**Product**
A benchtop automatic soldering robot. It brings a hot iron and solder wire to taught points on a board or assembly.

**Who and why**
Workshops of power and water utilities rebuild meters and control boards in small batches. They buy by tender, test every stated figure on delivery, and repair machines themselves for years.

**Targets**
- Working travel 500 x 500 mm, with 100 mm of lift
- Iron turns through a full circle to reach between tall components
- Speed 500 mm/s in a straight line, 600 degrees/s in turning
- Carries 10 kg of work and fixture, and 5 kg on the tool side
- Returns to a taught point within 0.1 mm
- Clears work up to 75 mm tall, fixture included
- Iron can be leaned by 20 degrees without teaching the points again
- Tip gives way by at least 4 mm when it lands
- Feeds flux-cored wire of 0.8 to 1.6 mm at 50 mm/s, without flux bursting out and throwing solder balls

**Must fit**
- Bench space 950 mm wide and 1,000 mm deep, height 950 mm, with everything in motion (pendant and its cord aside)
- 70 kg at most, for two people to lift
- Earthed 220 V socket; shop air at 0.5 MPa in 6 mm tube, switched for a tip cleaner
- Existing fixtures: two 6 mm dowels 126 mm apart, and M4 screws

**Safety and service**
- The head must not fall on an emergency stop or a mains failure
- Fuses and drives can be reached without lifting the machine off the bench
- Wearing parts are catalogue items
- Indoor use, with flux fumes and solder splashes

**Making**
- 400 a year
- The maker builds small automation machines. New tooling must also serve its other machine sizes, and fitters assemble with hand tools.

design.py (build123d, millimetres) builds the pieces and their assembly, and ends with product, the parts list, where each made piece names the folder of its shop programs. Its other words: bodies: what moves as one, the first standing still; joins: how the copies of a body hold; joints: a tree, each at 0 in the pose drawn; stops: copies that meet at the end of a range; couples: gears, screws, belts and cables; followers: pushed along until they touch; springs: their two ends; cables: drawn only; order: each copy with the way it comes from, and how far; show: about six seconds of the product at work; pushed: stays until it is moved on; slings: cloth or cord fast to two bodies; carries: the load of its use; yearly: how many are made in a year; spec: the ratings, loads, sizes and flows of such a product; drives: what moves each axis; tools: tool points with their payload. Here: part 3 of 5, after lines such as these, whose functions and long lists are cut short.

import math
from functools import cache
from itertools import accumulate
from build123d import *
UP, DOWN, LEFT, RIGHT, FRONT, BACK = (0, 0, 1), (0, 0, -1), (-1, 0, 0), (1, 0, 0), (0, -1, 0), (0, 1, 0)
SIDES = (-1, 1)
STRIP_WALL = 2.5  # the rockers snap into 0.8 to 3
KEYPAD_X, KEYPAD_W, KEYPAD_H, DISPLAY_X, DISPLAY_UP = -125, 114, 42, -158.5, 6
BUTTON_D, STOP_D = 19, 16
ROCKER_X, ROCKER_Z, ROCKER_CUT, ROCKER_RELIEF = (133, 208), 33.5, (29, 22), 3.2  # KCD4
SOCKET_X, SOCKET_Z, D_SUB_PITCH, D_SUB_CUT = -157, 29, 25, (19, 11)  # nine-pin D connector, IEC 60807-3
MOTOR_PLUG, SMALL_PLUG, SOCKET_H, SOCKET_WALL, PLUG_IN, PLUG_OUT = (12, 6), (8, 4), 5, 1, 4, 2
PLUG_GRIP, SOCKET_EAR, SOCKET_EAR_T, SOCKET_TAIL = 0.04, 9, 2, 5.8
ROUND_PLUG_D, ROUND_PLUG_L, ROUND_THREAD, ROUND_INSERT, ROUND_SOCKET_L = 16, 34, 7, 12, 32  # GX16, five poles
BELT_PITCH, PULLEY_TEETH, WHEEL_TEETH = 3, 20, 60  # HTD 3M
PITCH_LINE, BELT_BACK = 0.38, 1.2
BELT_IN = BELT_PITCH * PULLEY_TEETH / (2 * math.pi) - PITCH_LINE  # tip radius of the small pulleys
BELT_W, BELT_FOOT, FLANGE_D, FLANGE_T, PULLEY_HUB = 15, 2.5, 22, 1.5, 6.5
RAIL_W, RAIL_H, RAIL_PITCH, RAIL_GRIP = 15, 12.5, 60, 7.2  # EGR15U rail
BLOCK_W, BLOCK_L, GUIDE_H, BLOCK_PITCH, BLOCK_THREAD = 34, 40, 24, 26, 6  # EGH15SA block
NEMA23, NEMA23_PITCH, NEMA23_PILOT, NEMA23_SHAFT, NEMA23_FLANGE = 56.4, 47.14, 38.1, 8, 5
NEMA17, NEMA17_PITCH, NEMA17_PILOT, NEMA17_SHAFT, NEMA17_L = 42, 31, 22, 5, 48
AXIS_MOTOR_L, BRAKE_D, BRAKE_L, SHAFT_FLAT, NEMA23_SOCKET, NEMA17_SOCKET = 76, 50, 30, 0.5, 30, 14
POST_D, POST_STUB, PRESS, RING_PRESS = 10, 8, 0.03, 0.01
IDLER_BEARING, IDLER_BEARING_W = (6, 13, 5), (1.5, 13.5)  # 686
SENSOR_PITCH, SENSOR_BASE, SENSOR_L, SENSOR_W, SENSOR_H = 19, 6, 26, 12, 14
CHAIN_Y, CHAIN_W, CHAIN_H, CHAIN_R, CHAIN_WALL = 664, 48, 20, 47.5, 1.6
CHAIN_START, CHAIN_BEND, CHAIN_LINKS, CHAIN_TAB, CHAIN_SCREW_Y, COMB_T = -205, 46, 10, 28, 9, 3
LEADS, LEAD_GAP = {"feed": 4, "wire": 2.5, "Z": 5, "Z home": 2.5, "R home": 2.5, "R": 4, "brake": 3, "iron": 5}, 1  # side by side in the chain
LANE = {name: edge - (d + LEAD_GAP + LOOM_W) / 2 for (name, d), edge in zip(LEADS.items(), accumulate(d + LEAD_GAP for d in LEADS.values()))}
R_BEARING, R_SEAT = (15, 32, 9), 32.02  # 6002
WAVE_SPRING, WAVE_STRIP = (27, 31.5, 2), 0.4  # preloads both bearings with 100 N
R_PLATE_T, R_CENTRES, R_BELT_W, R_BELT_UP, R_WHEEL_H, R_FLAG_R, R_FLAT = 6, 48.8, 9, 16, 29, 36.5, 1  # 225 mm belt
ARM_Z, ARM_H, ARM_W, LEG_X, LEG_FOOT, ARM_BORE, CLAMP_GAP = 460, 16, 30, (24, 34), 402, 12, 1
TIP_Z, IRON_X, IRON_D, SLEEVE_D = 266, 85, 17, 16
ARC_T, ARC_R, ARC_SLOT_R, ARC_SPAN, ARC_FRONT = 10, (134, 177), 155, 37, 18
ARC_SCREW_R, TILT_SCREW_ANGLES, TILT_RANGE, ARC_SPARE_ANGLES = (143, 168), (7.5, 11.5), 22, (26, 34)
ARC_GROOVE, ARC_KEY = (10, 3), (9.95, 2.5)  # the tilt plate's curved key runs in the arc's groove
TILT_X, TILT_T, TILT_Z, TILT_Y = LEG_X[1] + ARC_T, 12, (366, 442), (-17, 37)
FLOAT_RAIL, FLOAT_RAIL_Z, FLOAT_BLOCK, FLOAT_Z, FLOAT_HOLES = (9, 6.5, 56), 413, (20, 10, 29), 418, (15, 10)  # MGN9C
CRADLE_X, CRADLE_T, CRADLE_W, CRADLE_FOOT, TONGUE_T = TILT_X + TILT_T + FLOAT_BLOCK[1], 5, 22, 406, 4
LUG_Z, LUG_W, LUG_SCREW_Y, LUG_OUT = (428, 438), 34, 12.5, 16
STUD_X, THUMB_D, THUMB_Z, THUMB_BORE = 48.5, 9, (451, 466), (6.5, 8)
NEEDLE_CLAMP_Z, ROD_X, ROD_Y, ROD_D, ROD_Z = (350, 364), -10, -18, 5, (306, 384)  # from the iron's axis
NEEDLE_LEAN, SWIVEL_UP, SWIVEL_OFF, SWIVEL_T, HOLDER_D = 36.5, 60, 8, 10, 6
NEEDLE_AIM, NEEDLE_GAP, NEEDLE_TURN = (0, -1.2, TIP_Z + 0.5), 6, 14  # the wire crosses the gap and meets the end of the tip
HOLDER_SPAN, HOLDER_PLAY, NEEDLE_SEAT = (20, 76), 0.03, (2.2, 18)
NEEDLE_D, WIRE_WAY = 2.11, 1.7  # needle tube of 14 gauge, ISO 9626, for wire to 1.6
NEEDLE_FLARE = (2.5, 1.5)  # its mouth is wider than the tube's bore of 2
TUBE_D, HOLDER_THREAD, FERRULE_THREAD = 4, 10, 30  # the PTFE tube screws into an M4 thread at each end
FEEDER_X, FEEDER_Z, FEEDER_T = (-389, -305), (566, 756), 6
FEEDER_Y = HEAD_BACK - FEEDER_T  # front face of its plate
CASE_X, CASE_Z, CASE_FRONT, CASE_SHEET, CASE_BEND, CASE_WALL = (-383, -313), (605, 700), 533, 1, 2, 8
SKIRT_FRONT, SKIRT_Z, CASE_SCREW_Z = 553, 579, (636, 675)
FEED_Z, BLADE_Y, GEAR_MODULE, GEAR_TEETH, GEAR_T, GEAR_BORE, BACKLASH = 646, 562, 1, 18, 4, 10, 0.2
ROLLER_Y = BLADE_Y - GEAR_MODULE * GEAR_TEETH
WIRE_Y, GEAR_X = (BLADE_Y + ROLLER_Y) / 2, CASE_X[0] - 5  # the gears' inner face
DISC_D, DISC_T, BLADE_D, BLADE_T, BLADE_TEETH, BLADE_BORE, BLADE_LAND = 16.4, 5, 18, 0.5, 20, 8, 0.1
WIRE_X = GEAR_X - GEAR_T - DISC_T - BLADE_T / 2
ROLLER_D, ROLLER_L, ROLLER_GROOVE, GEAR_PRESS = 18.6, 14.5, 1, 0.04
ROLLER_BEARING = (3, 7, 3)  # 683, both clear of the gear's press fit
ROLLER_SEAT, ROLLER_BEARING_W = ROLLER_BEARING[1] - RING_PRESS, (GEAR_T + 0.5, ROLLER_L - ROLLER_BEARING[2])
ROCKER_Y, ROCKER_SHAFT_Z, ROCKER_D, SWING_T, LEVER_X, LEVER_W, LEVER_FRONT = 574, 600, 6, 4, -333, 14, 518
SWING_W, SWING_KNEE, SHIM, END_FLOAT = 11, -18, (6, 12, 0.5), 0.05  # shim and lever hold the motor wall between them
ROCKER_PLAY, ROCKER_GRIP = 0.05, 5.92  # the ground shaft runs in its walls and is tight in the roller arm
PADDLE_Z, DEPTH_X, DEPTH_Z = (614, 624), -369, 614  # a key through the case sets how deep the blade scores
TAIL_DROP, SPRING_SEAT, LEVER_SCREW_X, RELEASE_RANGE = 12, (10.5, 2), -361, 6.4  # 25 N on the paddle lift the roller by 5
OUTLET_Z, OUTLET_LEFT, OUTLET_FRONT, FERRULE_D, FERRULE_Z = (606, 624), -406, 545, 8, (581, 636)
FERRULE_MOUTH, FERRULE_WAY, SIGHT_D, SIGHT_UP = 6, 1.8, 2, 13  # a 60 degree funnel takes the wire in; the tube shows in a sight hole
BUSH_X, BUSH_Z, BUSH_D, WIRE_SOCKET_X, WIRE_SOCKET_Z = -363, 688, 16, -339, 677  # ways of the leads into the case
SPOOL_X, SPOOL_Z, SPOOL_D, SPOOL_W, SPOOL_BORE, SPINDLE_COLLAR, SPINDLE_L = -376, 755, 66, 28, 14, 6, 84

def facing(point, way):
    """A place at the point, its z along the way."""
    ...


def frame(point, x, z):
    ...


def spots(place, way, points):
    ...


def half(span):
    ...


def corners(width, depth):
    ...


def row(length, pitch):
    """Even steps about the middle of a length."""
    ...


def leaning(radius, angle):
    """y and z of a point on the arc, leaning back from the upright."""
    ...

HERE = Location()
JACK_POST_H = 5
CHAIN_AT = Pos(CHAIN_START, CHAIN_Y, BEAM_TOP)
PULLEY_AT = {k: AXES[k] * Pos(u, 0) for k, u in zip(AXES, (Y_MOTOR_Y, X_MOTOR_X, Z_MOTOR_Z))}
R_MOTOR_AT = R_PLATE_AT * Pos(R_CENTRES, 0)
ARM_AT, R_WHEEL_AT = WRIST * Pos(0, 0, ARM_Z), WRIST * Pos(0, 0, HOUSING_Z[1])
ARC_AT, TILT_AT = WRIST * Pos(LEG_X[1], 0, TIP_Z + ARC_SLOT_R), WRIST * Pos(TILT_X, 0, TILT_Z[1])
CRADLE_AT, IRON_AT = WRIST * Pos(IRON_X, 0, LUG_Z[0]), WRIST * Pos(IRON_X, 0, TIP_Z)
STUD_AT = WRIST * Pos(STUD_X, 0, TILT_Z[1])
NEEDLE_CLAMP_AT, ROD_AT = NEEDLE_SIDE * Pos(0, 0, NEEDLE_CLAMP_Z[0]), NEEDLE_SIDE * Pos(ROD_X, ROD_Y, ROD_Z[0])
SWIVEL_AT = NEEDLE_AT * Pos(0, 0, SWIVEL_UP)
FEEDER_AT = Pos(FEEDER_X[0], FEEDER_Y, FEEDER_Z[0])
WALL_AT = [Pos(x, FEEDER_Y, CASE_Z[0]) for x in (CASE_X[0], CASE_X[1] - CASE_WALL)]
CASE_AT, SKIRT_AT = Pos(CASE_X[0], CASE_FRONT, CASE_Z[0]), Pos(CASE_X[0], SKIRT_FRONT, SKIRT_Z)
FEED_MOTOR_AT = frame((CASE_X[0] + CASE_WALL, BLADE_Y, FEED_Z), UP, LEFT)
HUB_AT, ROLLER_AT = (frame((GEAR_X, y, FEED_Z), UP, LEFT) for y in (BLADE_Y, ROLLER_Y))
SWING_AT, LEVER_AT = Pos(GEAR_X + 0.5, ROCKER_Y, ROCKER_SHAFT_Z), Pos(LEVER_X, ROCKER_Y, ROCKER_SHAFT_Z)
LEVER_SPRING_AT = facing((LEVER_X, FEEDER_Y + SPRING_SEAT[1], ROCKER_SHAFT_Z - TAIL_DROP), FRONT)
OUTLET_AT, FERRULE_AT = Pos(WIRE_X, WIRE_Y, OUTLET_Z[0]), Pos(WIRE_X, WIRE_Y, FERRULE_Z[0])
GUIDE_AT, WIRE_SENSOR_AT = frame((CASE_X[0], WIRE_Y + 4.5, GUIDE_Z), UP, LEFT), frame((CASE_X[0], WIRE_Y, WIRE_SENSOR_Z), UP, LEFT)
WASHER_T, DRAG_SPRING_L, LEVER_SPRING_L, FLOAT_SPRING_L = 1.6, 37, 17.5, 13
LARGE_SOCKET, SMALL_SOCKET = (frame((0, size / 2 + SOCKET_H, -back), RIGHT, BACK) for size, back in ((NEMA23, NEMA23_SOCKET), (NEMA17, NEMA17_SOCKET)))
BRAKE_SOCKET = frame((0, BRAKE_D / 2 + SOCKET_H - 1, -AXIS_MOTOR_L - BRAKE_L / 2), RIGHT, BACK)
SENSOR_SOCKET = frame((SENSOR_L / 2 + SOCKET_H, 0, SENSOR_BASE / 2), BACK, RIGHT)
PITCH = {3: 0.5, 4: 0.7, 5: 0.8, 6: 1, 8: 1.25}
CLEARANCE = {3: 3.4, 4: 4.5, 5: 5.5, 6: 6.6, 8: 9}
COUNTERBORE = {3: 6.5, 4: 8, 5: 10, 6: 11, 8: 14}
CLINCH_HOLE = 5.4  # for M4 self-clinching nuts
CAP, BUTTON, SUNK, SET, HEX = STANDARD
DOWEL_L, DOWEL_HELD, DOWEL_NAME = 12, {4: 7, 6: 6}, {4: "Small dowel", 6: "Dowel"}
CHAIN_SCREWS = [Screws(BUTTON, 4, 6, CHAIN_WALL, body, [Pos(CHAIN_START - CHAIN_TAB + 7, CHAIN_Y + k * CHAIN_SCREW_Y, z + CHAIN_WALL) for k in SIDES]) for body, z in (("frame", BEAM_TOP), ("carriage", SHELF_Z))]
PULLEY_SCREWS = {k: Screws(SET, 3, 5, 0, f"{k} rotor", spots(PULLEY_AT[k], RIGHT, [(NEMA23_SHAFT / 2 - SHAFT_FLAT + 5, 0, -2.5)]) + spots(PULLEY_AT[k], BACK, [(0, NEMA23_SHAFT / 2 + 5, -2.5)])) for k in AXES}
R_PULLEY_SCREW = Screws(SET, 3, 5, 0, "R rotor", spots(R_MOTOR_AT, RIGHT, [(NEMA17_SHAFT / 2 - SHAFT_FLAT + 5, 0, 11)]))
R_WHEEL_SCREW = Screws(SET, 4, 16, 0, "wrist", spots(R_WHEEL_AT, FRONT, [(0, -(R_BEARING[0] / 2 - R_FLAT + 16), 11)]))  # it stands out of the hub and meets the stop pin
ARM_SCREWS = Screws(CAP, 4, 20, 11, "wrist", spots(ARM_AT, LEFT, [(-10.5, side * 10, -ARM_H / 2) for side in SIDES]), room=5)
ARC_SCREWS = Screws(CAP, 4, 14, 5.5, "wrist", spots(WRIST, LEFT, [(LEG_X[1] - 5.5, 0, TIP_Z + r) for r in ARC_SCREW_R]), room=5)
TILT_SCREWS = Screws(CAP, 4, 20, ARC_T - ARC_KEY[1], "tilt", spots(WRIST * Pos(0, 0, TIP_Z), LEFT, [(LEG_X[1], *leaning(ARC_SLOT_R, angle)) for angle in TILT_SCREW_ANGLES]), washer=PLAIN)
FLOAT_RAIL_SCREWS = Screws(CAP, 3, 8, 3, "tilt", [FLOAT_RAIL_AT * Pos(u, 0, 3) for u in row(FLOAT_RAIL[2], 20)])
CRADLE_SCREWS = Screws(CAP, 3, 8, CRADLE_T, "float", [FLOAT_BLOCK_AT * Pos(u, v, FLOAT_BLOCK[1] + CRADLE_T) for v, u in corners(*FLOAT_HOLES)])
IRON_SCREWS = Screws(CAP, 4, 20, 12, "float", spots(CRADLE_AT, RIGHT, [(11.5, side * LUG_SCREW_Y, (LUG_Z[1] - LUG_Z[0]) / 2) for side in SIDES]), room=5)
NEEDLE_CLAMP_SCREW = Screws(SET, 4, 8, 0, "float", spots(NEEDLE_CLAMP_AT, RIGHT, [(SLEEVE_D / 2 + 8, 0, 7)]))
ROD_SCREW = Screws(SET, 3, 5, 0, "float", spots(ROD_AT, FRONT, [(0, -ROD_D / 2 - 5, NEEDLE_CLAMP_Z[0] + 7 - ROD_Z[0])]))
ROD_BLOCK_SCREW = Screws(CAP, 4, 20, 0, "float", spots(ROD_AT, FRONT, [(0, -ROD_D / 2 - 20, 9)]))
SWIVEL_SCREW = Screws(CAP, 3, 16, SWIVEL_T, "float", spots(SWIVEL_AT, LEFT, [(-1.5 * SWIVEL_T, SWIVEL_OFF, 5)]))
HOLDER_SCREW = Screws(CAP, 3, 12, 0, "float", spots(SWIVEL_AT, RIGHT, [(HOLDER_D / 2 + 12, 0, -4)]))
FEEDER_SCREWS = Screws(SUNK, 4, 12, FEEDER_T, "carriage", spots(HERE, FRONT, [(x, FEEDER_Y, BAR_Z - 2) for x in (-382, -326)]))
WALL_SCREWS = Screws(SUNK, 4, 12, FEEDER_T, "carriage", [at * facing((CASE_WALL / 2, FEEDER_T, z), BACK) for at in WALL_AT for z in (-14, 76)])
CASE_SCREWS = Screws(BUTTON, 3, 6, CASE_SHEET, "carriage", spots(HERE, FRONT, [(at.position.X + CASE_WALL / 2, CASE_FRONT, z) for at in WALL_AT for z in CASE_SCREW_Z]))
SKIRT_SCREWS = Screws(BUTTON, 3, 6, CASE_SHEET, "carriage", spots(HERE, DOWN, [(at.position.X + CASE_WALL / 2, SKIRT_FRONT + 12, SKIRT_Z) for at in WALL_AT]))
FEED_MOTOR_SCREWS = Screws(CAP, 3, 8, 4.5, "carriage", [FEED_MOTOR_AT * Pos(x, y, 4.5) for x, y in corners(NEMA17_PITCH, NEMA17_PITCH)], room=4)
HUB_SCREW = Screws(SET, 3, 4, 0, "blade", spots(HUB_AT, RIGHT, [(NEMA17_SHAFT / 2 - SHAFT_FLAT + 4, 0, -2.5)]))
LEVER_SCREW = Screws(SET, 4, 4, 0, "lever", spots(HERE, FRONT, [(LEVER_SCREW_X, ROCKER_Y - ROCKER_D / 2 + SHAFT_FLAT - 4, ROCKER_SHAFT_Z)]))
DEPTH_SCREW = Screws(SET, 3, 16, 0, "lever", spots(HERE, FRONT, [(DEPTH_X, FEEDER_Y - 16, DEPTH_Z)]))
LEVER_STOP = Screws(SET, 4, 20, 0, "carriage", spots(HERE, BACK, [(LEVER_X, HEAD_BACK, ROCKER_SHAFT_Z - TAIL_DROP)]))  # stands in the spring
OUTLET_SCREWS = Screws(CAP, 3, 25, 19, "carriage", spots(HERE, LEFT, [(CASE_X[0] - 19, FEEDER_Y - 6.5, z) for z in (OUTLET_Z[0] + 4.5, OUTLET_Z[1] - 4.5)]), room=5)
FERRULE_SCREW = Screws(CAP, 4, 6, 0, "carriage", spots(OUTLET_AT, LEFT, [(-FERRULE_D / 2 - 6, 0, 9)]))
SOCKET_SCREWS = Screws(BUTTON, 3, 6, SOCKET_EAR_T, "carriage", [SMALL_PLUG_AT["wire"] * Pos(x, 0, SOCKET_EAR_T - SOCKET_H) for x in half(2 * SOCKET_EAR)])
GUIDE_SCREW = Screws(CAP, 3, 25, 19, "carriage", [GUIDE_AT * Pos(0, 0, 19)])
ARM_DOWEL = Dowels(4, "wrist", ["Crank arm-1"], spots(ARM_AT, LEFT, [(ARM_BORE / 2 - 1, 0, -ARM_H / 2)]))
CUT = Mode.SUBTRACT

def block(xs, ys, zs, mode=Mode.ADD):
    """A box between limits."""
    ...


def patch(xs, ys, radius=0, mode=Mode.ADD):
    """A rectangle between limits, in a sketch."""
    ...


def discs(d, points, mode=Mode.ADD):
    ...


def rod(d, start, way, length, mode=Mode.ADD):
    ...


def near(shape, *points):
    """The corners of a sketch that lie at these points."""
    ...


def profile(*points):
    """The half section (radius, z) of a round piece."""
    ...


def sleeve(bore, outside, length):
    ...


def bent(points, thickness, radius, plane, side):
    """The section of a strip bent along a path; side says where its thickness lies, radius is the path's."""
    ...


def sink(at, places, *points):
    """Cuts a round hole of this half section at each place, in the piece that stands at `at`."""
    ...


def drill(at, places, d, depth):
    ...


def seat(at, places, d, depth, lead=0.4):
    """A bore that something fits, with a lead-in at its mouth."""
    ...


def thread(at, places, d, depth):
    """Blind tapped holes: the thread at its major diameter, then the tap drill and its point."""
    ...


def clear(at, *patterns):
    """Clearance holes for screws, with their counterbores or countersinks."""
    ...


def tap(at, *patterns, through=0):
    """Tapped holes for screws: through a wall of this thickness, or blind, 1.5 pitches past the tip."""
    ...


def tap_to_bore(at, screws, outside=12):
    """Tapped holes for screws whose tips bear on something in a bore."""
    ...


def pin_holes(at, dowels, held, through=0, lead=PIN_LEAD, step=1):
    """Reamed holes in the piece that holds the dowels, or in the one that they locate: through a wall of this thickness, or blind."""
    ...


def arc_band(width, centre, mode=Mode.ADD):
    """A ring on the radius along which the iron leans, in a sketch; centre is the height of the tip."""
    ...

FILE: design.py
# ================================================================ Iron mount
def make_crank_arm():
    foot = LEG_FOOT - ARM_Z
    with BuildPart() as arm:
        with BuildSketch(Plane.XZ) as outline:
            patch((CLAMP_GAP / 2, LEG_X[1]), (-ARM_H, 0))
            patch(LEG_X, (foot, 0))
            fillet(near(outline, (LEG_X[1], 0)), 8)
            fillet(near(outline, (LEG_X[0], -ARM_H)), 5.5)
        extrude(amount=ARM_W / 2, both=True)
        rod(ARM_BORE, (0, 0, 0), DOWN, ARM_H, CUT)
        tap(ARM_AT, ARM_SCREWS)
        clear(ARM_AT, ARC_SCREWS)
        pin_holes(ARM_AT, ARM_DOWEL, held=True, lead=0)
    return arm.part


def make_arm_cap():
    with BuildPart() as cap:
        block((-15, -CLAMP_GAP / 2), half(ARM_W), (-ARM_H, 0))
        rod(ARM_BORE, (0, 0, 0), DOWN, ARM_H, CUT)
        clear(ARM_AT, ARM_SCREWS)
    return cap.part


def make_arc_plate():
    """A grooved and slotted arc about the tip, so that leaning the iron doesn't move the tip."""
    inner, outer = ARC_R
    with BuildPart() as arc:
        with BuildSketch(Plane.YZ) as outline:
            with Locations((0, -ARC_SLOT_R)):
                Circle(outer)
                Circle(inner, mode=CUT)
                Polygon((-ARC_FRONT, 0), (0, 0), leaning(2 * outer, ARC_SPAN), (-ARC_FRONT, 2 * outer), align=None, mode=Mode.INTERSECT)
            fillet(outline.vertices(), 2)
            with BuildLine(mode=Mode.PRIVATE) as path:
                ThreePointArc(*[(y, z - ARC_SLOT_R) for y, z in (leaning(ARC_SLOT_R, angle) for angle in (*TILT_SCREW_ANGLES, TILT_SCREW_ANGLES[1] + TILT_RANGE))])
            SlotArc(path.edge(), CLEARANCE[4], mode=CUT)
            with Locations((0, -ARC_SLOT_R)):
                discs(4, [leaning(r, angle) for r in ARC_SCREW_R for angle in ARC_SPARE_ANGLES], CUT)  # spare M4 threads
        extrude(amount=ARC_T)
        with BuildSketch(Plane.YZ.offset(ARC_T)):
            arc_band(ARC_GROOVE[0], -ARC_SLOT_R)
        extrude(amount=-ARC_GROOVE[1], mode=CUT)
        tap(ARC_AT, ARC_SCREWS, through=ARC_T)
    return arc.part


def make_tilt_plate():
    (front, back), foot = TILT_Y, TILT_Z[0] - TILT_Z[1]
    with BuildPart() as plate:
        with BuildSketch(Plane.YZ) as outline:
            Polygon((front, 0), (front, foot + 12), (front + 6, foot), (12, foot), (back, foot / 2), (back, -8), (back - 8, 0), align=None)
            fillet(outline.vertices(), 2)
        extrude(amount=TILT_T)
        with BuildSketch(Plane.YZ):
            arc_band(ARC_KEY[0], TIP_Z - TILT_Z[1])
            patch(TILT_Y, (foot, 0), mode=Mode.INTERSECT)
        extrude(amount=-ARC_KEY[1])
        tap(TILT_AT, TILT_SCREWS, through=TILT_T + ARC_KEY[1])
        tap(TILT_AT, FLOAT_RAIL_SCREWS)
        thread(TILT_AT, [STUD_AT], 3, 6)
    return plate.part


def make_iron_cradle():
    back, lug, tongue = CRADLE_X - IRON_X, LUG_Z[1] - LUG_Z[0], TILT_Z[1] - LUG_Z[0]
    with BuildPart() as cradle:
        with BuildSketch(Plane.YZ.offset(back)) as outline:
            patch(half(CRADLE_W), (CRADLE_FOOT - LUG_Z[0], tongue + TONGUE_T))
            patch(half(LUG_W), (0, lug))
            fillet(near(outline, *[(y, z) for y in half(CRADLE_W) for z in (0, lug)]), 5.5)
        extrude(amount=CRADLE_T)
        block((back, -CLAMP_GAP / 2), half(LUG_W), (0, lug))
        block((TILT_X + 0.5 - IRON_X, back), half(CRADLE_W), (tongue, tongue + TONGUE_T))  # rests on the tilt plate
        rod(IRON_D, (0, 0, 0), UP, lug, CUT)
        rod(CLEARANCE[3], (STUD_X - IRON_X, 0, tongue), UP, TONGUE_T, CUT)
        clear(CRADLE_AT, CRADLE_SCREWS)
        tap(CRADLE_AT, IRON_SCREWS)
    return cradle.part


def make_iron_cap():
    height = LUG_Z[1] - LUG_Z[0]
    with BuildPart() as cap:
        block((CLAMP_GAP / 2, LUG_OUT), half(LUG_W + 1), (0, height))
        rod(IRON_D, (0, 0, 0), UP, height, CUT)
        clear(CRADLE_AT, IRON_SCREWS)
    return cap.part


def make_float_spring():
    return sleeve(4.5, 5.5, FLOAT_SPRING_L)


def make_thumb_nut():
    r, height, (bore, depth) = THUMB_D / 2, THUMB_Z[1] - THUMB_Z[0], THUMB_BORE
    with BuildPart() as nut:
        revolve(profile((bore / 2, 0), (r - 0.3, 0), (r, 0.3), (r, height - 0.5), (r - 0.5, height), (1.5, height), (1.5, depth), (bore / 2, depth)), Axis.Z)
    return nut.part


def make_needle_clamp():
    height = NEEDLE_CLAMP_Z[1] - NEEDLE_CLAMP_Z[0]
    with BuildPart() as clamp:
        with BuildSketch() as plan:
            patch((-17, 17), (ROD_Y - 8, 13))
            chamfer(near(plan, (17, ROD_Y - 8)), 12)
            fillet(plan.vertices(), 2)
        extrude(amount=height)
        seat(HERE, [Pos(0, 0, height)], SLEEVE_D, height)
        seat(HERE, [Pos(ROD_X, ROD_Y, height)], ROD_D, height)
        tap_to_bore(NEEDLE_CLAMP_AT, NEEDLE_CLAMP_SCREW)
        tap_to_bore(NEEDLE_CLAMP_AT, ROD_SCREW)
    return clamp.part


def make_needle_rod():
    r, length = ROD_D / 2 - 0.025, ROD_Z[1] - ROD_Z[0]
    with BuildPart() as post:
        revolve(profile((0, 0), (r - 0.4, 0), (r, 0.4), (r, length - 0.4), (r - 0.4, length), (0, length)), Axis.Z)
    return post.part


def make_rod_block():
    with BuildPart() as joint:
        with BuildSketch(Plane.YZ):
            patch((-20, 6), (2, 27), 2)
        extrude(amount=SWIVEL_T / 2, both=True)
        seat(HERE, [Pos(0, 0, 27)], ROD_D, 25)
        tap_to_bore(ROD_AT, ROD_BLOCK_SCREW)
        clear(ROD_AT, SWIVEL_SCREW)
    return joint.part


def make_needle_swivel():
    with BuildPart() as swivel:
        with BuildSketch(Plane.YZ.offset(-SWIVEL_T / 2)):
            patch((-6, SWIVEL_OFF + 4.5), half(20), 2)
        extrude(amount=SWIVEL_T + 2)
        seat(HERE, [facing((0, 0, -10), DOWN)], HOLDER_D, 20)
        tap_to_bore(SWIVEL_AT, HOLDER_SCREW)
        tap(SWIVEL_AT, SWIVEL_SCREW, through=SWIVEL_T + 2)
    return swivel.part


def make_needle_holder():
    (nose, top), r, bore, core = HOLDER_SPAN, (HOLDER_D - HOLDER_PLAY) / 2, NEEDLE_SEAT[0] / 2, (TUBE_D - PITCH[TUBE_D]) / 2
    with BuildPart() as holder:
        revolve(profile((bore, nose), (2, nose), (5, nose + 6), (5, nose + 8), (r, nose + 8), (r, top - 0.4), (r - 0.4, top), (TUBE_D / 2, top),
                        (TUBE_D / 2, top - HOLDER_THREAD), (core, top - HOLDER_THREAD), (core, nose + NEEDLE_SEAT[1]), (bore, nose + NEEDLE_SEAT[1] - 0.3)), Axis.Z)
    return holder.part


# ================================================================ Wire feeder
def make_feeder_plate():
    width, height = FEEDER_X[1] - FEEDER_X[0], FEEDER_Z[1] - FEEDER_Z[0]
    ear = (SPOOL_X - FEEDER_X[0], SPOOL_Z - FEEDER_Z[0])
    with BuildPart() as plate:
        with BuildSketch(Plane.XZ) as outline:
            Polygon((0, 0), (width, 0), (width, height), (2 * ear[0], height), (2 * ear[0], height + 13), (0, height + 13), align=None)
            fillet(near(outline, (2 * ear[0], height), (2 * ear[0], height + 13), (0, height + 13)), 6)
            discs(6, [ear], CUT)
            discs(6.6, [(8, 7), (width - 8, 7)], CUT)  # spare mounting holes
            discs(4.5, [(63, height - 6)], CUT)
            discs(BUSH_D, [(BUSH_X - FEEDER_X[0], BUSH_Z - FEEDER_Z[0])], CUT)
            discs(SOCKET_TAIL + 0.7, [(WIRE_SOCKET_X - FEEDER_X[0], WIRE_SOCKET_Z - FEEDER_Z[0])], CUT)
        extrude(amount=-FEEDER_T)
        drill(FEEDER_AT, [LEVER_SPRING_AT * Pos(0, 0, SPRING_SEAT[1])], *SPRING_SEAT)
        tap(FEEDER_AT, LEVER_STOP, SOCKET_SCREWS, through=FEEDER_T)
        clear(FEEDER_AT, FEEDER_SCREWS, WALL_SCREWS)
    return plate.part


def case_wall(at):
    """A side of the feeder, inside the case and the skirt."""
    front, skirt = CASE_FRONT + CASE_SHEET - FEEDER_Y, SKIRT_FRONT + CASE_SHEET - FEEDER_Y
    top, foot = CASE_Z[1] - CASE_Z[0] - CASE_SHEET, SKIRT_Z + CASE_SHEET - CASE_Z[0]
    with BuildSketch(Plane.YZ) as outline:
        Polygon((0, foot), (0, top), (front, top), (front, CASE_SHEET), (skirt, CASE_SHEET), (skirt, foot), align=None)
        fillet(near(outline, (front, top), (skirt, foot)), CASE_BEND)
        fillet(near(outline, (skirt, CASE_SHEET)), CASE_BEND + CASE_SHEET)
    extrude(outline.sketch, amount=CASE_WALL)
    seat(HERE, [facing((0, ROCKER_Y - FEEDER_Y, ROCKER_SHAFT_Z - CASE_Z[0]), LEFT)], ROCKER_D, CASE_WALL)
    tap(at, WALL_SCREWS, CASE_SCREWS, SKIRT_SCREWS)


def make_motor_wall():
    at = WALL_AT[0]
    with BuildPart() as wall:
        case_wall(at)
        seat(at, [FEED_MOTOR_AT * Rot(180, 0, 0)], NEMA17_PILOT + 0.1, CASE_WALL)
        clear(at, FEED_MOTOR_SCREWS)
        tap(at, OUTLET_SCREWS, GUIDE_SCREW, through=CASE_WALL)
        drill(at, [WIRE_SENSOR_AT], 4, CASE_WALL)
    return wall.part


def make_end_wall():
    with BuildPart() as wall:
        case_wall(WALL_AT[1])
    return wall.part


def make_feeder_case():
    width, height, x = CASE_X[1] - CASE_X[0], CASE_Z[1] - CASE_Z[0], LEVER_X - CASE_X[0]
    with BuildPart() as case:
        extrude(bent([(0, 0), (0, height), (FEEDER_Y - CASE_FRONT, height)], CASE_SHEET, CASE_BEND + CASE_SHEET, Plane.YZ, Side.RIGHT), amount=width)
        block([x + k for k in half(LEVER_W + 4)], (0, CASE_SHEET), (0, PADDLE_Z[1] + 1.5 - CASE_Z[0]), CUT)
        rod(5, (DEPTH_X - CASE_X[0], 0, DEPTH_Z - CASE_Z[0]), BACK, CASE_SHEET, CUT)
        clear(CASE_AT, CASE_SCREWS)
    return case.part


def make_feeder_skirt():
    middle, shelf = CASE_SHEET / 2, CASE_Z[0] - SKIRT_Z + CASE_SHEET / 2
    with BuildPart() as skirt:
        with BuildSketch(Plane.YZ):
            with BuildLine():
                FilletPolyline((CASE_FRONT + CASE_SHEET - SKIRT_FRONT, shelf), (middle, shelf), (middle, middle), (FEEDER_Y - SKIRT_FRONT, middle), radius=CASE_BEND + middle)
            trace(line_width=CASE_SHEET)
        extrude(amount=CASE_X[1] - CASE_X[0])
        clear(SKIRT_AT, SKIRT_SCREWS)
    return skirt.part


STACK_L = GEAR_T + 2 * DISC_T + BLADE_T  # gear, disc, blade and disc on the hub
HUB_THREAD = (STACK_L - 0.5, STACK_L + 6)  # M8x0.75


def make_blade_hub():
    land, spigot, bore, (start, end) = (GEAR_BORE + GEAR_PRESS) / 2, BLADE_BORE / 2, NEMA17_SHAFT / 2, HUB_THREAD
    with BuildPart() as hub:
        revolve(profile((bore, -10), (5.7, -10), (6, -9.7), (6, 0), (land, 0), (land, GEAR_T - 0.5), (land - 0.3, GEAR_T - 0.2), (spigot, GEAR_T - 0.2),
                        (spigot, end - 0.6), (spigot - 0.6, end), (0, end), (0, 13.5), (bore, 12)), Axis.Z)
        tap_to_bore(HUB_AT, HUB_SCREW)
    return hub.part

def make_feed_gear():
    pitch = GEAR_MODULE * GEAR_TEETH / 2
    base, root, tip = pitch * math.cos(math.radians(20)), pitch - 1.25 * GEAR_MODULE, pitch + GEAR_MODULE

    def flank(r, side):
        def involute(radius):
            angle = math.acos(min(base / radius, 1))
            return math.tan(angle) - angle

        turn = side * ((math.pi * GEAR_MODULE - BACKLASH) / (4 * pitch) + involute(pitch) - involute(r))
        return r * math.cos(turn), r * math.sin(turn)

    with BuildPart() as gear:
        with BuildSketch(mode=Mode.PRIVATE) as tooth:
            with BuildLine():
                for side in SIDES:
                    ThreePointArc(flank(base, side), flank(pitch, side), flank(tip, side))
                Line(flank(tip, -1), flank(tip, 1))
                Polyline(flank(base, -1), flank(root - 0.2, -1), flank(root - 0.2, 1), flank(base, 1))
            make_face()
        with BuildSketch():
            Circle(root)
            with PolarLocations(0, GEAR_TEETH):
                add(tooth.sketch)
            Circle(GEAR_BORE / 2, mode=CUT)
        extrude(amount=GEAR_T)
    return gear.part


def make_blade_disc():
    return sleeve(BLADE_BORE + 0.1, DISC_D, DISC_T)


BLADE_BEVEL = [(DISC_D / 2, 0), (BLADE_D / 2, (BLADE_T - BLADE_LAND) / 2), (BLADE_D / 2, (BLADE_T + BLADE_LAND) / 2), (DISC_D / 2, BLADE_T)]


def blade_blank():
    step, root, tip = 360 / BLADE_TEETH, DISC_D / 2 - 0.3, BLADE_D / 2 + 0.1
    with BuildPart() as blank:
        with BuildSketch():
            Polygon(*[leaning(r, step * (k + part)) for k in range(BLADE_TEETH) for r, part in ((root, 0.2), (tip, 0.45), (tip, 0.55), (root, 0.8))], align=None)
            Circle(BLADE_BORE / 2 + 0.05, mode=CUT)
        extrude(amount=BLADE_T)
    return blank.part


def make_scoring_blade():
    with BuildPart() as blade:
        add(blade_blank())
        revolve(profile((0, 0), *BLADE_BEVEL, (0, BLADE_T)), Axis.Z, mode=Mode.INTERSECT)
    return blade.part


def make_pressure_roller():
    land, r, bore, vee, wire = (GEAR_BORE + GEAR_PRESS) / 2, ROLLER_D / 2, ROLLER_SEAT / 2, ROLLER_GROOVE, GEAR_X - WIRE_X
    lower, upper = ROLLER_BEARING_W[0] + ROLLER_BEARING[2], ROLLER_BEARING_W[1]
    with BuildPart() as roller:
        revolve(profile((bore, 0), (land - 0.3, 0), (land, 0.3), (land, GEAR_T), (6.5, GEAR_T), (6.5, GEAR_T + 1), (r, GEAR_T + 1), (r, wire - vee), (r - vee, wire),
                        (r, wire + vee), (r, ROLLER_L - 0.5), (r - 0.5, ROLLER_L), (bore, ROLLER_L), (bore, upper), (2.75, upper), (2.75, lower), (bore, lower)), Axis.Z)
    return roller.part


def make_roller_spacer():
    return sleeve(ROLLER_BEARING[0] + 0.1, 4.2, ROLLER_BEARING_W[1] - ROLLER_BEARING_W[0] - ROLLER_BEARING[2])


def make_roller_pin():
    foot, head = -0.5 - SWING_T, ROLLER_L
    with BuildPart() as pin:
        revolve(profile((0, foot), (1.2, foot), (1.5, foot + 0.3), (1.5, head), (2.1, head), (2.1, head + 6.7), (1.8, head + 7), (0, head + 7)), Axis.Z)
    return pin.part


def make_roller_arm():
    pin, boss = (ROLLER_Y - ROCKER_Y, FEED_Z - ROCKER_SHAFT_Z), 0.5 + ROLLER_BEARING_W[0]
    with BuildPart() as arm:
        with BuildSketch(Plane.YZ) as outline:  # cranked round the outlet block's foot
            SlotCenterPoint((SWING_KNEE / 2, 0), (0, 0), SWING_W)
            SlotCenterPoint(((pin[0] + SWING_KNEE) / 2, pin[1] / 2), pin, SWING_W)
            fillet(near(outline, (SWING_KNEE + SWING_W / 2, SWING_W / 2)), 5.5)
            Circle(ROCKER_GRIP / 2, mode=CUT)
            discs(3 - PRESS, [pin], CUT)
        extrude(amount=SWING_T)
        rod(4.2, (0, *pin), LEFT, boss)  # bears on the inner ring only
        rod(3 - PRESS, (0, *pin), LEFT, boss, CUT)
    return arm.part


def make_rocker_shaft():
    r, length, flat = (ROCKER_D - ROCKER_PLAY) / 2, CASE_X[1] - GEAR_X - 0.5, CASE_X[1] - LEVER_SCREW_X
    with BuildPart() as shaft:
        revolve(profile((0, 0), (r - 0.4, 0), (r, 0.4), (r, length - 0.4), (r - 0.4, length), (0, length)), Axis.Z)
        block(half(ROCKER_D), (SHAFT_FLAT - ROCKER_D / 2, -ROCKER_D), (flat - 4, flat + 4), CUT)
    return shaft.part


def make_release_lever():
    hub = [x - LEVER_X for x in (CASE_X[0] + CASE_WALL + END_FLOAT, CASE_X[1] - CASE_WALL - 0.5)]
    (under, top), reach, foot = [z - ROCKER_SHAFT_Z for z in PADDLE_Z], LEVER_FRONT - ROCKER_Y, -TAIL_DROP - 6.5
    tail = FEEDER_Y + 2 * SPRING_SEAT[1] - LEVER_SPRING_L - ROCKER_Y
    with BuildPart() as lever:
        with BuildSketch(Plane.YZ) as outline:
            Polygon((reach, top), (reach, under), (-12, under), (-12, foot), (tail, foot), (tail, -6), (7, -6), (7, under + 5), (2, top), align=None)
            fillet(near(outline, (reach, under), (-12, under)), 7.5)
            fillet(near(outline, (tail, -6)), 3.2)
        extrude(amount=LEVER_W / 2, both=True)
        block(hub, (-6, 7), (-6, under + 5))
        seat(HERE, [facing((hub[0], 0, 0), LEFT)], ROCKER_D, hub[1] - hub[0])
        tap_to_bore(LEVER_AT, LEVER_SCREW)
        tap_to_bore(LEVER_AT, DEPTH_SCREW)
        rod(SPRING_SEAT[0], (0, tail - SPRING_SEAT[1], -TAIL_DROP), BACK, LEVER_SPRING_L, CUT)
    return lever.part


def make_lever_spring():
    return sleeve(7, 10, LEVER_SPRING_L)


def make_outlet_block():
    left, wall, back = OUTLET_LEFT - WIRE_X, CASE_X[0] - WIRE_X, FEEDER_Y - 1 - WIRE_Y
    with BuildPart() as outlet:
        with BuildSketch() as plan:
            patch((left, GEAR_X - 0.5 - WIRE_X), (OUTLET_FRONT - WIRE_Y, back))
            patch((left, wall), (back - 11, back))
            fillet(near(plan, (GEAR_X - 0.5 - WIRE_X, back - 11)), 3)
        extrude(amount=OUTLET_Z[1] - OUTLET_Z[0])
        seat(HERE, [facing((0, 0, 0), DOWN)], FERRULE_D, OUTLET_Z[1] - OUTLET_Z[0])
        clear(OUTLET_AT, OUTLET_SCREWS)
        tap_to_bore(OUTLET_AT, FERRULE_SCREW)
    return outlet.part


def make_tube_ferrule():
    r, length, core = FERRULE_D / 2 - 0.025, FERRULE_Z[1] - FERRULE_Z[0], (TUBE_D - PITCH[TUBE_D]) / 2
    way, funnel, floor = FERRULE_WAY / 2, (FERRULE_MOUTH - FERRULE_WAY) / 2 / math.tan(math.radians(30)), FERRULE_THREAD + 2 * PITCH[TUBE_D]
    with BuildPart() as ferrule:
        revolve(profile((TUBE_D / 2, 0), (r - 0.5, 0), (r, 0.5), (r, length - 0.5), (r - 0.5, length), (FERRULE_MOUTH / 2, length), (way, length - funnel),
                        (way, floor + 0.6 * (core - way)), (core, floor), (core, FERRULE_THREAD), (TUBE_D / 2, FERRULE_THREAD)), Axis.Z)
        rod(SIGHT_D, (0, 0, SIGHT_UP), FRONT, FERRULE_D, CUT)
    return ferrule.part


def make_wire_guide():
    wire, (width, depth) = CASE_X[0] - WIRE_X, (2, 1.5)
    with BuildPart() as guide:
        revolve(profile((1.7, 0), (3.5, 0), (3.5, wire - 6), (5.5, wire - 4), (5.5, wire - width / 2), (5.5 - depth, wire - width / 2), (5.5 - depth, wire + width / 2), (5.5, wire + width / 2),
                        (5.5, 18), (4.5, 19), (1.7, 19)), Axis.Z)
    return guide.part


def make_drag_spring():
    return sleeve(7.6, 9.2, DRAG_SPRING_L)


SPINDLE_THREAD, SPINDLE_STUB = SPINDLE_L - 18, FEEDER_T + 6.5  # M6 at both ends; a nut behind the plate locks the stub


def make_spool_spindle():
    barrel, end = SPOOL_BORE / 2 - 0.15, SPINDLE_COLLAR + SPOOL_W - 1
    with BuildPart() as spindle:
        revolve(profile((0, -SPINDLE_STUB), (2.4, -SPINDLE_STUB), (3, 0.6 - SPINDLE_STUB), (3, -1.6), (2.3, -1.6), (2.3, 0), (9.5, 0), (9.5, SPINDLE_COLLAR), (barrel, SPINDLE_COLLAR), (barrel, end - 1), (barrel - 1, end),
                        (3, end), (3, SPINDLE_L - 0.6), (2.4, SPINDLE_L), (0, SPINDLE_L)), Axis.Z)
    return spindle.part


# ================================================================ Bought parts, to their catalogue sizes
def hexagon(across, z, height, mode=Mode.ADD):
    with BuildSketch(Plane.XY.offset(z)) as flats:
        RegularPolygon(across / 2, 6, major_radius=False)
    extrude(flats.sketch, amount=height, mode=mode)


def turned(*points):
    with BuildPart() as piece:
        revolve(profile(*points), Axis.Z)
    return piece.part


@cache
def make_screw(kind, d, length):
    r, end = d / 2, min(0.12 * d, 0.6)
    shank = [(0, -length), (r - end, -length), (r, end - length)]
    with BuildPart() as screw:
        if kind == CAP:
            head, key = {3: (2.75, 2.5), 4: (3.5, 3), 5: (4.25, 4), 6: (5, 5), 8: (6.5, 6)}[d]
            revolve(profile(*shank, (r, 0), (head, 0), (head, 0.9 * d), (head - 0.1 * d, d), (0, d)), Axis.Z)
            hexagon(key, d, -0.55 * d, CUT)
        elif kind == BUTTON:
            head, key = 0.95 * d, {3: 2, 4: 2.5, 5: 3}[d]
            revolve(profile(*shank, (r, 0), (head, 0), (head, 0.08 * d), (0.75 * d, 0.35 * d), (0.4 * d, 0.55 * d), (0, 0.55 * d)), Axis.Z)
            hexagon(key, 0.55 * d, -0.35 * d, CUT)
        elif kind == HEX:
            revolve(profile(*shank, (r, 0), (0, 0)), Axis.Z)
            hexagon(5.5, 0, 2)
        elif kind == SUNK:
            revolve(profile(*shank, (r, -0.62 * d), (1.12 * d, 0), (0, 0)), Axis.Z)
            hexagon(2.5, 0, -1.8, CUT)
        else:
            revolve(profile(*shank, (r, 0), (0, 0)), Axis.Z)
            hexagon(d / 2, 0, -1.95, CUT)
    return screw.part


def make_dowel(d):
    r, end = d / 2, d / 10
    return turned((0, 0), (r - end, 0), (r, end), (r, DOWEL_L - end), (r - end, DOWEL_L), (0, DOWEL_L))


def make_nut(d, across, height):
    with BuildPart() as nut:
        hexagon(across, 0, height)
        rod(d, (0, 0, 0), UP, height, CUT)
    return nut.part


def make_lock_nut():
    with BuildPart() as nut:
        hexagon(10, 0, 5.2)
        rod(9.4, (0, 0, 5.2), UP, 1.8)
        rod(6, (0, 0, 0), UP, 7, CUT)
    return nut.part


def make_clinch_nut():
    return turned((2, -0.9), (CLINCH_HOLE / 2, -0.9), (CLINCH_HOLE / 2, 0), (3.95, 0), (3.95, 2), (2, 2))


def make_bearing(bore, outside, width, ring):
    """Inner and outer ring."""
    return sleeve(bore, ring, width), sleeve(ring + 0.4, outside, width)


def make_studded(d, height, stud, length):
    """A foot or a buffer on a threaded stud."""
    return turned((0, -length), (stud / 2, -length), (stud / 2, 0), (d / 2, 0), (d / 2, height - 1), (d / 2 - 1, height), (0, height))


def rail_section(width, height, play=0):
    with BuildSketch(Plane.YZ) as section:
        patch(half(width + 2 * play), (0, height + play))
        for hand in SIDES:
            with Locations((hand * (width / 2 + play), 0.68 * height)):
                Circle(0.12 * width - play, mode=CUT)  # ball track
    return section.sketch


def make_rail(length, width=RAIL_W, height=RAIL_H, pitch=RAIL_PITCH, d=4, grip=RAIL_GRIP):
    with BuildPart() as rail:
        extrude(rail_section(width, height), amount=length / 2, both=True)
        hole, head = CLEARANCE[d] / 2, (COUNTERBORE[d] - 0.5) / 2
        sink(HERE, [Pos(u, 0, 0) for u in row(length, pitch)], (0, 0), (hole, 0), (hole, grip), (head, grip), (head, height), (0, height))
    return rail.part


BLOCK_HOLES = [(0, side * BLOCK_PITCH / 2, GUIDE_H) for side in SIDES]
FLOAT_BLOCK_HOLES = [(u, v, FLOAT_BLOCK[1]) for v, u in corners(*FLOAT_HOLES)]


def make_guide_block():
    with BuildPart() as guide:
        block(half(BLOCK_L), half(BLOCK_W), (4.5, GUIDE_H - 0.5))
        block(half(23), half(BLOCK_W), (4.5, GUIDE_H))
        extrude(rail_section(RAIL_W, RAIL_H, 0.05), amount=BLOCK_L, both=True, mode=CUT)
        drill(HERE, spots(HERE, UP, BLOCK_HOLES), 4, BLOCK_THREAD)
    return guide.part


def make_float_block():
    width, height, length = FLOAT_BLOCK
    with BuildPart() as guide:
        block(half(length), half(width), (2, height))
        extrude(rail_section(*FLOAT_RAIL[:2], 0.05), amount=length, both=True, mode=CUT)
        drill(HERE, spots(HERE, UP, FLOAT_BLOCK_HOLES), 3, 3.6)
    return guide.part


def plug_body(size, mode=Mode.ADD):
    """A plug and its key; z = 0 is the socket's mouth."""
    block(half(size[0]), half(size[1]), (-PLUG_IN, PLUG_OUT), mode)
    block((1, 3), (0, size[1] / 2 + SOCKET_WALL), (-PLUG_IN, PLUG_OUT), mode)


def make_lead_plug(size):
    with BuildPart() as plug:
        plug_body((size[0] + PLUG_GRIP, size[1]))
    return plug.part


def make_lead_socket(size):
    with BuildPart() as housing:
        block(half(size[0] + 2 * SOCKET_WALL), half(size[1] + 2 * SOCKET_WALL), (-SOCKET_H, 0))
        plug_body(size, CUT)
    return housing.part


def make_flanged_socket():
    """The wire sensor's socket; its tail reaches through the feeder plate."""
    housing = make_lead_socket(SMALL_PLUG)
    with BuildPart() as socket:
        with BuildSketch(Plane.XY.offset(-SOCKET_H)):
            SlotCenterToCenter(2 * SOCKET_EAR, 7)
            discs(CLEARANCE[3], [(x, 0) for x in half(2 * SOCKET_EAR)], CUT)
        extrude(amount=SOCKET_EAR_T)
        add(housing)
        plug_body(SMALL_PLUG, CUT)
        rod(SOCKET_TAIL, (0, 0, -SOCKET_H), DOWN, FEEDER_T + 1)
    return socket.part


def round_insert(mode):
    """The insert of a GX16 plug, with the groove of its key; z = 0 is the socket's mouth."""
    with BuildSketch() as insert:
        Circle(ROUND_INSERT / 2)
        discs(2, [(ROUND_INSERT / 2, 0)], CUT)
    extrude(insert.sketch, amount=-ROUND_THREAD, mode=mode)


def make_round_plug():
    r, ring = ROUND_PLUG_D / 2, 1 - ROUND_THREAD
    with BuildPart() as plug:
        revolve(profile((0, 0), (r, 0), (r, ring), (r + 1.2, ring), (r + 1.2, 2), (7.2, 2), (7.2, 22), (5, 26), (5, ROUND_PLUG_L), (0, ROUND_PLUG_L)), Axis.Z)
        round_insert(Mode.ADD)
    return plug.part


def make_round_socket(length=ROUND_SOCKET_L):
    with BuildPart() as housing:
        rod(ROUND_PLUG_D, (0, 0, 0), DOWN, length)
        round_insert(CUT)
    return housing.part


def rotor_room(d, shaft, length):
    rod(d + 0.6, (0, 0, -8), DOWN, length - 16, CUT)
    rod(shaft + 0.1, (0, 0, 2), DOWN, 12, CUT)


def make_large_motor(brake=False):  # NEMA 23
    length, socket, brake_socket = AXIS_MOTOR_L, make_lead_socket(MOTOR_PLUG), make_lead_socket(SMALL_PLUG)
    with BuildPart() as motor:
        with BuildSketch():
            RectangleRounded(NEMA23, NEMA23, 4)
            discs(5, corners(NEMA23_PITCH, NEMA23_PITCH), CUT)
        extrude(amount=-NEMA23_FLANGE)
        with BuildSketch(Plane.XY.offset(-NEMA23_FLANGE)):
            Rectangle(NEMA23, NEMA23)
            with Locations(*corners(NEMA23, NEMA23)):
                RectangleRounded(20, 20, 5, mode=CUT)
        extrude(amount=NEMA23_FLANGE - length)
        rod(NEMA23_PILOT, (0, 0, 0), UP, 1.6)
        add(LARGE_SOCKET * socket)
        if brake:
            rod(BRAKE_D, (0, 0, -length), DOWN, BRAKE_L)
            add(BRAKE_SOCKET * brake_socket)
        rotor_room(32, NEMA23_SHAFT, length)
    return motor.part


def make_small_motor():  # NEMA 17
    socket = make_lead_socket(MOTOR_PLUG)
    with BuildPart() as motor:
        with BuildSketch() as outline:
            Rectangle(NEMA17, NEMA17)
            chamfer(outline.vertices(), 4)
        extrude(amount=-NEMA17_L)
        rod(NEMA17_PILOT, (0, 0, 0), UP, 2)
        add(SMALL_SOCKET * socket)
        drill(HERE, [Pos(x, y, 0) for x, y in corners(NEMA17_PITCH, NEMA17_PITCH)], 3, 5)
        rotor_room(24, NEMA17_SHAFT, NEMA17_L)
    return motor.part


def make_rotor(d, shaft, length, out):
    with BuildPart() as rotor:
        rod(d, (0, 0, -8.1), DOWN, length - 16.2)
        rod(shaft, (0, 0, out), DOWN, out + 9)
        block((shaft / 2 - SHAFT_FLAT, shaft), half(shaft), (2.5, out), CUT)
    return rotor.part


def toothed_rim(teeth, flange, foot, width):
    """The teeth and flanges of an HTD 3M pulley, for a belt whose edge lies at foot."""
    tip = BELT_PITCH * teeth / (2 * math.pi) - PITCH_LINE
    with BuildSketch(Plane.XY.offset(foot - 0.5)) as rim:
        Circle(tip)
        with PolarLocations(tip - 0.3, teeth):
            Circle(0.95, mode=CUT)
    extrude(rim.sketch, amount=width + 1)
    rod(flange, (0, 0, foot - 0.5), DOWN, FLANGE_T)
    rod(flange, (0, 0, foot + width + 0.5), UP, FLANGE_T)


def make_axis_pulley():
    with BuildPart() as pulley:
        toothed_rim(PULLEY_TEETH, FLANGE_D, BELT_FOOT, BELT_W)
        rod(18, (0, 0, BELT_FOOT - 2), DOWN, PULLEY_HUB)
        rod(NEMA23_SHAFT, (0, 0, -10), UP, 40, CUT)
        tap_to_bore(PULLEY_AT["Y"], PULLEY_SCREWS["Y"])
    return pulley.part


def make_idler():
    with BuildPart() as idler:
        toothed_rim(PULLEY_TEETH, FLANGE_D, BELT_FOOT, BELT_W)
        rod(IDLER_BEARING[1] - 2, (0, 0, 0), UP, GUIDE_H, CUT)
        rod(IDLER_BEARING[1] - RING_PRESS, (0, 0, IDLER_BEARING_W[0] + IDLER_BEARING[2]), DOWN, 10, CUT)
        rod(IDLER_BEARING[1] - RING_PRESS, (0, 0, IDLER_BEARING_W[1]), UP, 10, CUT)
    return idler.part


def make_wrist_pulley():
    with BuildPart() as pulley:
        toothed_rim(PULLEY_TEETH, FLANGE_D, R_BELT_UP, R_BELT_W)
        rod(14, (0, 0, R_BELT_UP - 2), DOWN, PULLEY_HUB)
        rod(NEMA17_SHAFT, (0, 0, 0), UP, 40, CUT)
        tap_to_bore(R_MOTOR_AT, R_PULLEY_SCREW)
    return pulley.part


def make_wrist_wheel():
    with BuildPart() as wheel:
        toothed_rim(WHEEL_TEETH, 60, R_BELT_UP, R_BELT_W)
        rod(26, (0, 0, R_BELT_UP - 2), DOWN, PULLEY_HUB)
        rod(19, (0, 0, R_WHEEL_H), DOWN, R_WHEEL_H + WAVE_SPRING[2])
        rod(R_BEARING[0], (0, 0, R_WHEEL_H), DOWN, R_WHEEL_H + WAVE_SPRING[2], CUT)
        tap_to_bore(R_WHEEL_AT, R_WHEEL_SCREW)
    return wheel.part


def make_wave_spring():
    """Three waves, drawn 0.2 into the plate that presses them."""
    bore, outside, height = WAVE_SPRING
    rise = height + 0.2 - WAVE_STRIP
    rims = [Edge.make_spline([(*leaning(d / 2, turn), rise * math.sin(math.radians(1.5 * turn)) ** 2) for turn in range(0, 360, 10)], periodic=True) for d in (bore, outside)]
    with BuildPart() as spring:
        add(Solid.extrude(Face.make_surface_from_curves(*rims), (0, 0, WAVE_STRIP)))
    return spring.part


def make_belt(centres, foot=BELT_FOOT, width=BELT_W, teeth=PULLEY_TEETH):  # its teeth are left out
    large = BELT_PITCH * teeth / (2 * math.pi) - PITCH_LINE
    slant = math.asin((large - BELT_IN) / centres)
    with BuildPart() as belt:
        with BuildSketch(Plane.XY.offset(foot)):
            for out, mode in ((BELT_BACK, Mode.ADD), (0, CUT)):
                a, b = ([(x + r * math.sin(slant), k * r * math.cos(slant)) for k in SIDES] for x, r in ((0, large + out), (centres, BELT_IN + out)))
                with BuildLine():
                    ThreePointArc(a[0], (-large - out, 0), a[1])
                    Line(a[1], b[1])
                    ThreePointArc(b[1], (centres + BELT_IN + out, 0), b[0])
                    Line(b[0], a[0])
                make_face(mode=mode)
        extrude(amount=width)
    return belt.part


def make_home_sensor():
    socket = make_lead_socket(SMALL_PLUG)
    with BuildPart() as sensor:
        block(half(SENSOR_L), half(SENSOR_W), (0, SENSOR_BASE))
        add(SENSOR_SOCKET * socket)
        block(half(6.4), half(SENSOR_W), (0, SENSOR_H))
        block(half(8), half(5), (SENSOR_BASE, SENSOR_H), CUT)
        for u in half(SENSOR_PITCH):
            rod(3.2, (u, 0, 0), UP, SENSOR_BASE, CUT)
            rod(3.1, (u, -SENSOR_W / 2, SENSOR_BASE / 2), BACK, SENSOR_W, CUT)
    return sensor.part


def make_drag_chain():
    run = CHAIN_BEND - CHAIN_START
    bend = [(run + x, CHAIN_H / 2 + CHAIN_R - z) for x, z in (leaning(CHAIN_R, 30 * k) for k in range(7))]
    pins = [(run * k / CHAIN_LINKS, CHAIN_H / 2) for k in range(CHAIN_LINKS)]
    pins += bend + [(x, z + 2 * CHAIN_R) for x, z in reversed(pins)]

    def band(depth):
        with BuildSketch(Plane.XZ) as section:
            for r, mode in ((CHAIN_R + depth / 2, Mode.ADD), (CHAIN_R - depth / 2, CUT)):
                middle = CHAIN_H / 2 + CHAIN_R
                Polygon((0, middle - r), *[(run + x, middle - z) for x, z in (leaning(r, 30 * k) for k in range(7))], (0, middle + r), align=None, mode=mode)
        return section.sketch

    joints = [frame((x, 0, z), (b[0] - a[0], 0, b[1] - a[1]), FRONT) for a, (x, z), b in zip(pins, pins[1:], pins[2:])]
    with BuildPart() as chain:
        extrude(band(CHAIN_H), amount=CHAIN_W / 2, both=True)
        extrude(band(CHAIN_H - 2 * CHAIN_WALL), amount=CHAIN_W / 2 - CHAIN_WALL, both=True, mode=CUT)
        with Locations(*joints):
            Box(12, CHAIN_H + 4, CHAIN_W - 2 * CHAIN_WALL, mode=CUT)  # between the crossbars
            with Locations(*[(0, 0, z) for z in half(CHAIN_W)]):
                Box(0.8, CHAIN_H + 4, 0.8, mode=CUT)  # seams of the links
            with Locations(*[(5, 0, z) for z in half(CHAIN_W)]):
                Box(5, 5, 0.8, rotation=(0, 0, 45), mode=CUT)  # pivots
        for z in (0, 2 * CHAIN_R):
            block((-CHAIN_TAB, 0), half(CHAIN_W - 6), (z, z + CHAIN_WALL))
            with BuildSketch(Plane.YZ.offset(-CHAIN_TAB)):  # a comb on each end bracket grips the leads
                patch(half(CHAIN_W - 6), (z, z + CHAIN_H / 2 + 4))
                for name, d in LEADS.items():
                    SlotCenterPoint((LANE[name], z + CHAIN_H), (LANE[name], z + CHAIN_H / 2), d, mode=CUT)
            extrude(amount=-COMB_T)
        clear(CHAIN_AT, *CHAIN_SCREWS)
    return chain.part


def make_soldering_iron():
    return turned((3.3, 52), (6, 52), (6, 77), (SLEEVE_D / 2, 77), (SLEEVE_D / 2, 119), (IRON_D / 2, 119), (IRON_D / 2, 190), (7, 191), (7, 196), (3, 196), (3, 186), (0, 186), (0, 71), (3.3, 71))


def make_iron_tip():  # 911G: 20 of nose on 51 of shank
    return turned((0, 0), (0.6, 0), (1.2, 1), (3, 14), (3, 22), (4, 22), (4, 25), (3.2, 25), (3.2, 71), (0, 71))


def make_tip_nut():
    with BuildPart() as nut:
        hexagon(16, 59, 17)
        revolve(profile((0, 20), (4.2, 20), (5, 21), (5, 48), (7.2, 50), (7.2, 59), (0, 59)), Axis.Z)
        revolve(profile((0, 20), (3.1, 20), (3.1, 22), (4.2, 22), (4.2, 51), (6, 51), (6, 76), (0, 76)), Axis.Z, mode=CUT)
    return nut.part


def make_needle():
    length, (mouth, flare), wall = HOLDER_SPAN[1] - HOLDER_THREAD - NEEDLE_GAP, NEEDLE_FLARE, (NEEDLE_D - WIRE_WAY) / 2
    return turned((WIRE_WAY / 2, 0), (NEEDLE_D / 2, 0), (NEEDLE_D / 2, length - flare), (mouth / 2 + wall, length), (mouth / 2, length), (WIRE_WAY / 2, length - flare))


def make_wire_sensor():
    wire = CASE_X[0] - WIRE_X
    with BuildPart() as sensor:
        revolve(profile((0, -6), (2, -6), (2, 0), (4, 0), (4, wire - 4), (6, wire - 3), (6, wire + 2), (3, wire + 4), (0, wire + 4)), Axis.Z)
        rod(2.5, (-7, 0, wire), RIGHT, 14, CUT)
    return sensor.part


def make_spool():
    r, bore = SPOOL_D / 2, SPOOL_BORE / 2
    with BuildPart() as spool:
        revolve(profile((bore, 0), (r, 0), (r, 1.5), (r - 4, 1.5), (r - 4, SPOOL_W - 1.5), (r, SPOOL_W - 1.5), (r, SPOOL_W), (bore, SPOOL_W)), Axis.Z)
        with BuildSketch(Plane.XY.offset(SPOOL_W)):
            Circle(21.5)
            Circle(13, mode=CUT)
            with PolarLocations(17, 4, 40):
                Rectangle(12, 1.5, mode=CUT)
        extrude(amount=2 - SPOOL_W, mode=CUT)
    return spool.part


BUTTON_CAP, START_CAP, START_RING = 16, 13, 16.4


def make_panel_button(cap=BUTTON_CAP):
    r = BUTTON_D / 2
    return turned((0, -32), (7, -32), (7, -22), (r, -22), (r, 0), (11.75, 0), (11.75, 0.6), (10, 2), (8.4, 2), (8.4, 1), (cap / 2, 1), (cap / 2, 2), (0, 2))


def make_stop_button():
    r = STOP_D / 2
    with BuildPart() as stop:
        with BuildSketch(Plane.XZ):
            with BuildLine():
                Polyline((16, 18), (16, 13), (6, 11), (6, 7), (9.5, 7), (9.5, 0), (r, 0), (r, -16), (7, -16), (7, -34), (0, -34), (0, 24))
                ThreePointArc((0, 24), (8.5, 22.5), (16, 18))
            make_face()
        revolve(axis=Axis.Z)
    return stop.part


def make_rocker_housing():
    width, height = ROCKER_CUT
    with BuildPart() as housing:
        with BuildSketch():
            RectangleRounded(34, 25, 1.5)
        extrude(amount=2)
        with BuildSketch():
            RectangleRounded(width - 0.2, height - 0.2, 0.5)
        extrude(amount=-20)
        block(half(24), half(20), (2, -4), CUT)
        for end in SIDES:
            block((end * 12.5, end * width), half(10), (0, -16), CUT)
            with BuildSketch(Plane.XZ):  # snap leaf
                edge = width / 2
                Polygon(*[(end * x, z) for x, z in ((edge - 1.1, -17), (edge - 0.1, -17), (edge - 0.1, -9), (edge + 0.5, -STRIP_WALL), (edge - 0.5, -STRIP_WALL), (edge - 1.1, -9))], align=None)
            extrude(amount=4, both=True)
    return housing.part


def make_rocker():
    with BuildPart() as rocker:
        with BuildSketch(Plane.XZ):
            with BuildLine():
                Polyline((-11.8, 3), (-11.8, -4), (11.8, -4), (11.8, 2), (10, 8))
                ThreePointArc((10, 8), (0, 4.2), (-11.8, 3))
            make_face()
        extrude(amount=9.8, both=True)
    return rocker.part


def make_keypad():
    keys = [(x, -9) for x in (-45, -33, -21)] + [(2, 8), (2, -3), (16, 3), (16, -9), (30, 8), (30, -3), (44, 2), (44, -9)]
    with BuildPart() as keypad:
        with BuildSketch():
            RectangleRounded(KEYPAD_W, KEYPAD_H, 3)
            with Locations((DISPLAY_X - KEYPAD_X, DISPLAY_UP)):
                Rectangle(34, 14, mode=CUT)
        extrude(amount=0.5)
        with BuildSketch(Plane.XY.offset(0.5)):
            with Locations(*keys):
                RectangleRounded(10.5, 9, 2)
            discs(2.5, [(45, 11)])
        extrude(amount=0.6)
    return keypad.part


def make_display():
    with BuildPart() as display:
        block(half(36), half(17), (-12, 0))
        block(half(34), half(14), (0, 0.5))
    return display.part


def d_shell(z, height, play=0, mode=Mode.ADD):
    with BuildSketch(Plane.XY.offset(z)) as shell:
        Trapezoid(17 + play, 8 + play, 80)
        fillet(shell.vertices(), 2)
    extrude(shell.sketch, amount=height, mode=mode)


def make_pendant_socket():
    with BuildPart() as socket:
        with BuildSketch():
            RectangleRounded(31, 12.5, 1)
            discs(3.1, [(x, 0) for x in half(D_SUB_PITCH)], CUT)
        extrude(amount=1)
        d_shell(-10, 10 + 1 + JACK_POST_H, 1.6)
        d_shell(1, JACK_POST_H, 0.2, CUT)
    return socket.part


def make_jack_post():
    with BuildPart() as post:
        hexagon(4.75, 0, JACK_POST_H)
        rod(3, (0, 0, 0), DOWN, 6)
        rod(3, (0, 0, JACK_POST_H), DOWN, 4, CUT)
    return post.part


PLUG_EAR, PLUG_L = 16, 44


def make_plug():
    with BuildPart() as plug:
        with BuildSketch(Plane.XZ):
            Polygon((-17.5, 0), (17.5, 0), (17.5, PLUG_EAR), (9, PLUG_EAR), (9, 24), (6, 30), (-6, 30), (-9, 24), (-9, PLUG_EAR), (-17.5, PLUG_EAR), align=None)
        extrude(amount=7.5, both=True)
        fillet(plug.edges().filter_by(Axis.Z).group_by(SortBy.LENGTH)[-1], 3)
        revolve(profile((0, 30), (5.5, 30), (3.5, PLUG_L), (0, PLUG_L)), Axis.Z)
        d_shell(0, -4.5)
        for x in half(D_SUB_PITCH):
            rod(3.2, (x, 0, 0), UP, PLUG_EAR, CUT)
    return plug.part


def make_plug_screw():
    return turned((0, -PLUG_EAR - 3.5), (1.5, -PLUG_EAR - 3.5), (1.5, 0), (3.2, 0), (3.2, 15), (2.2, 16), (0, 16))
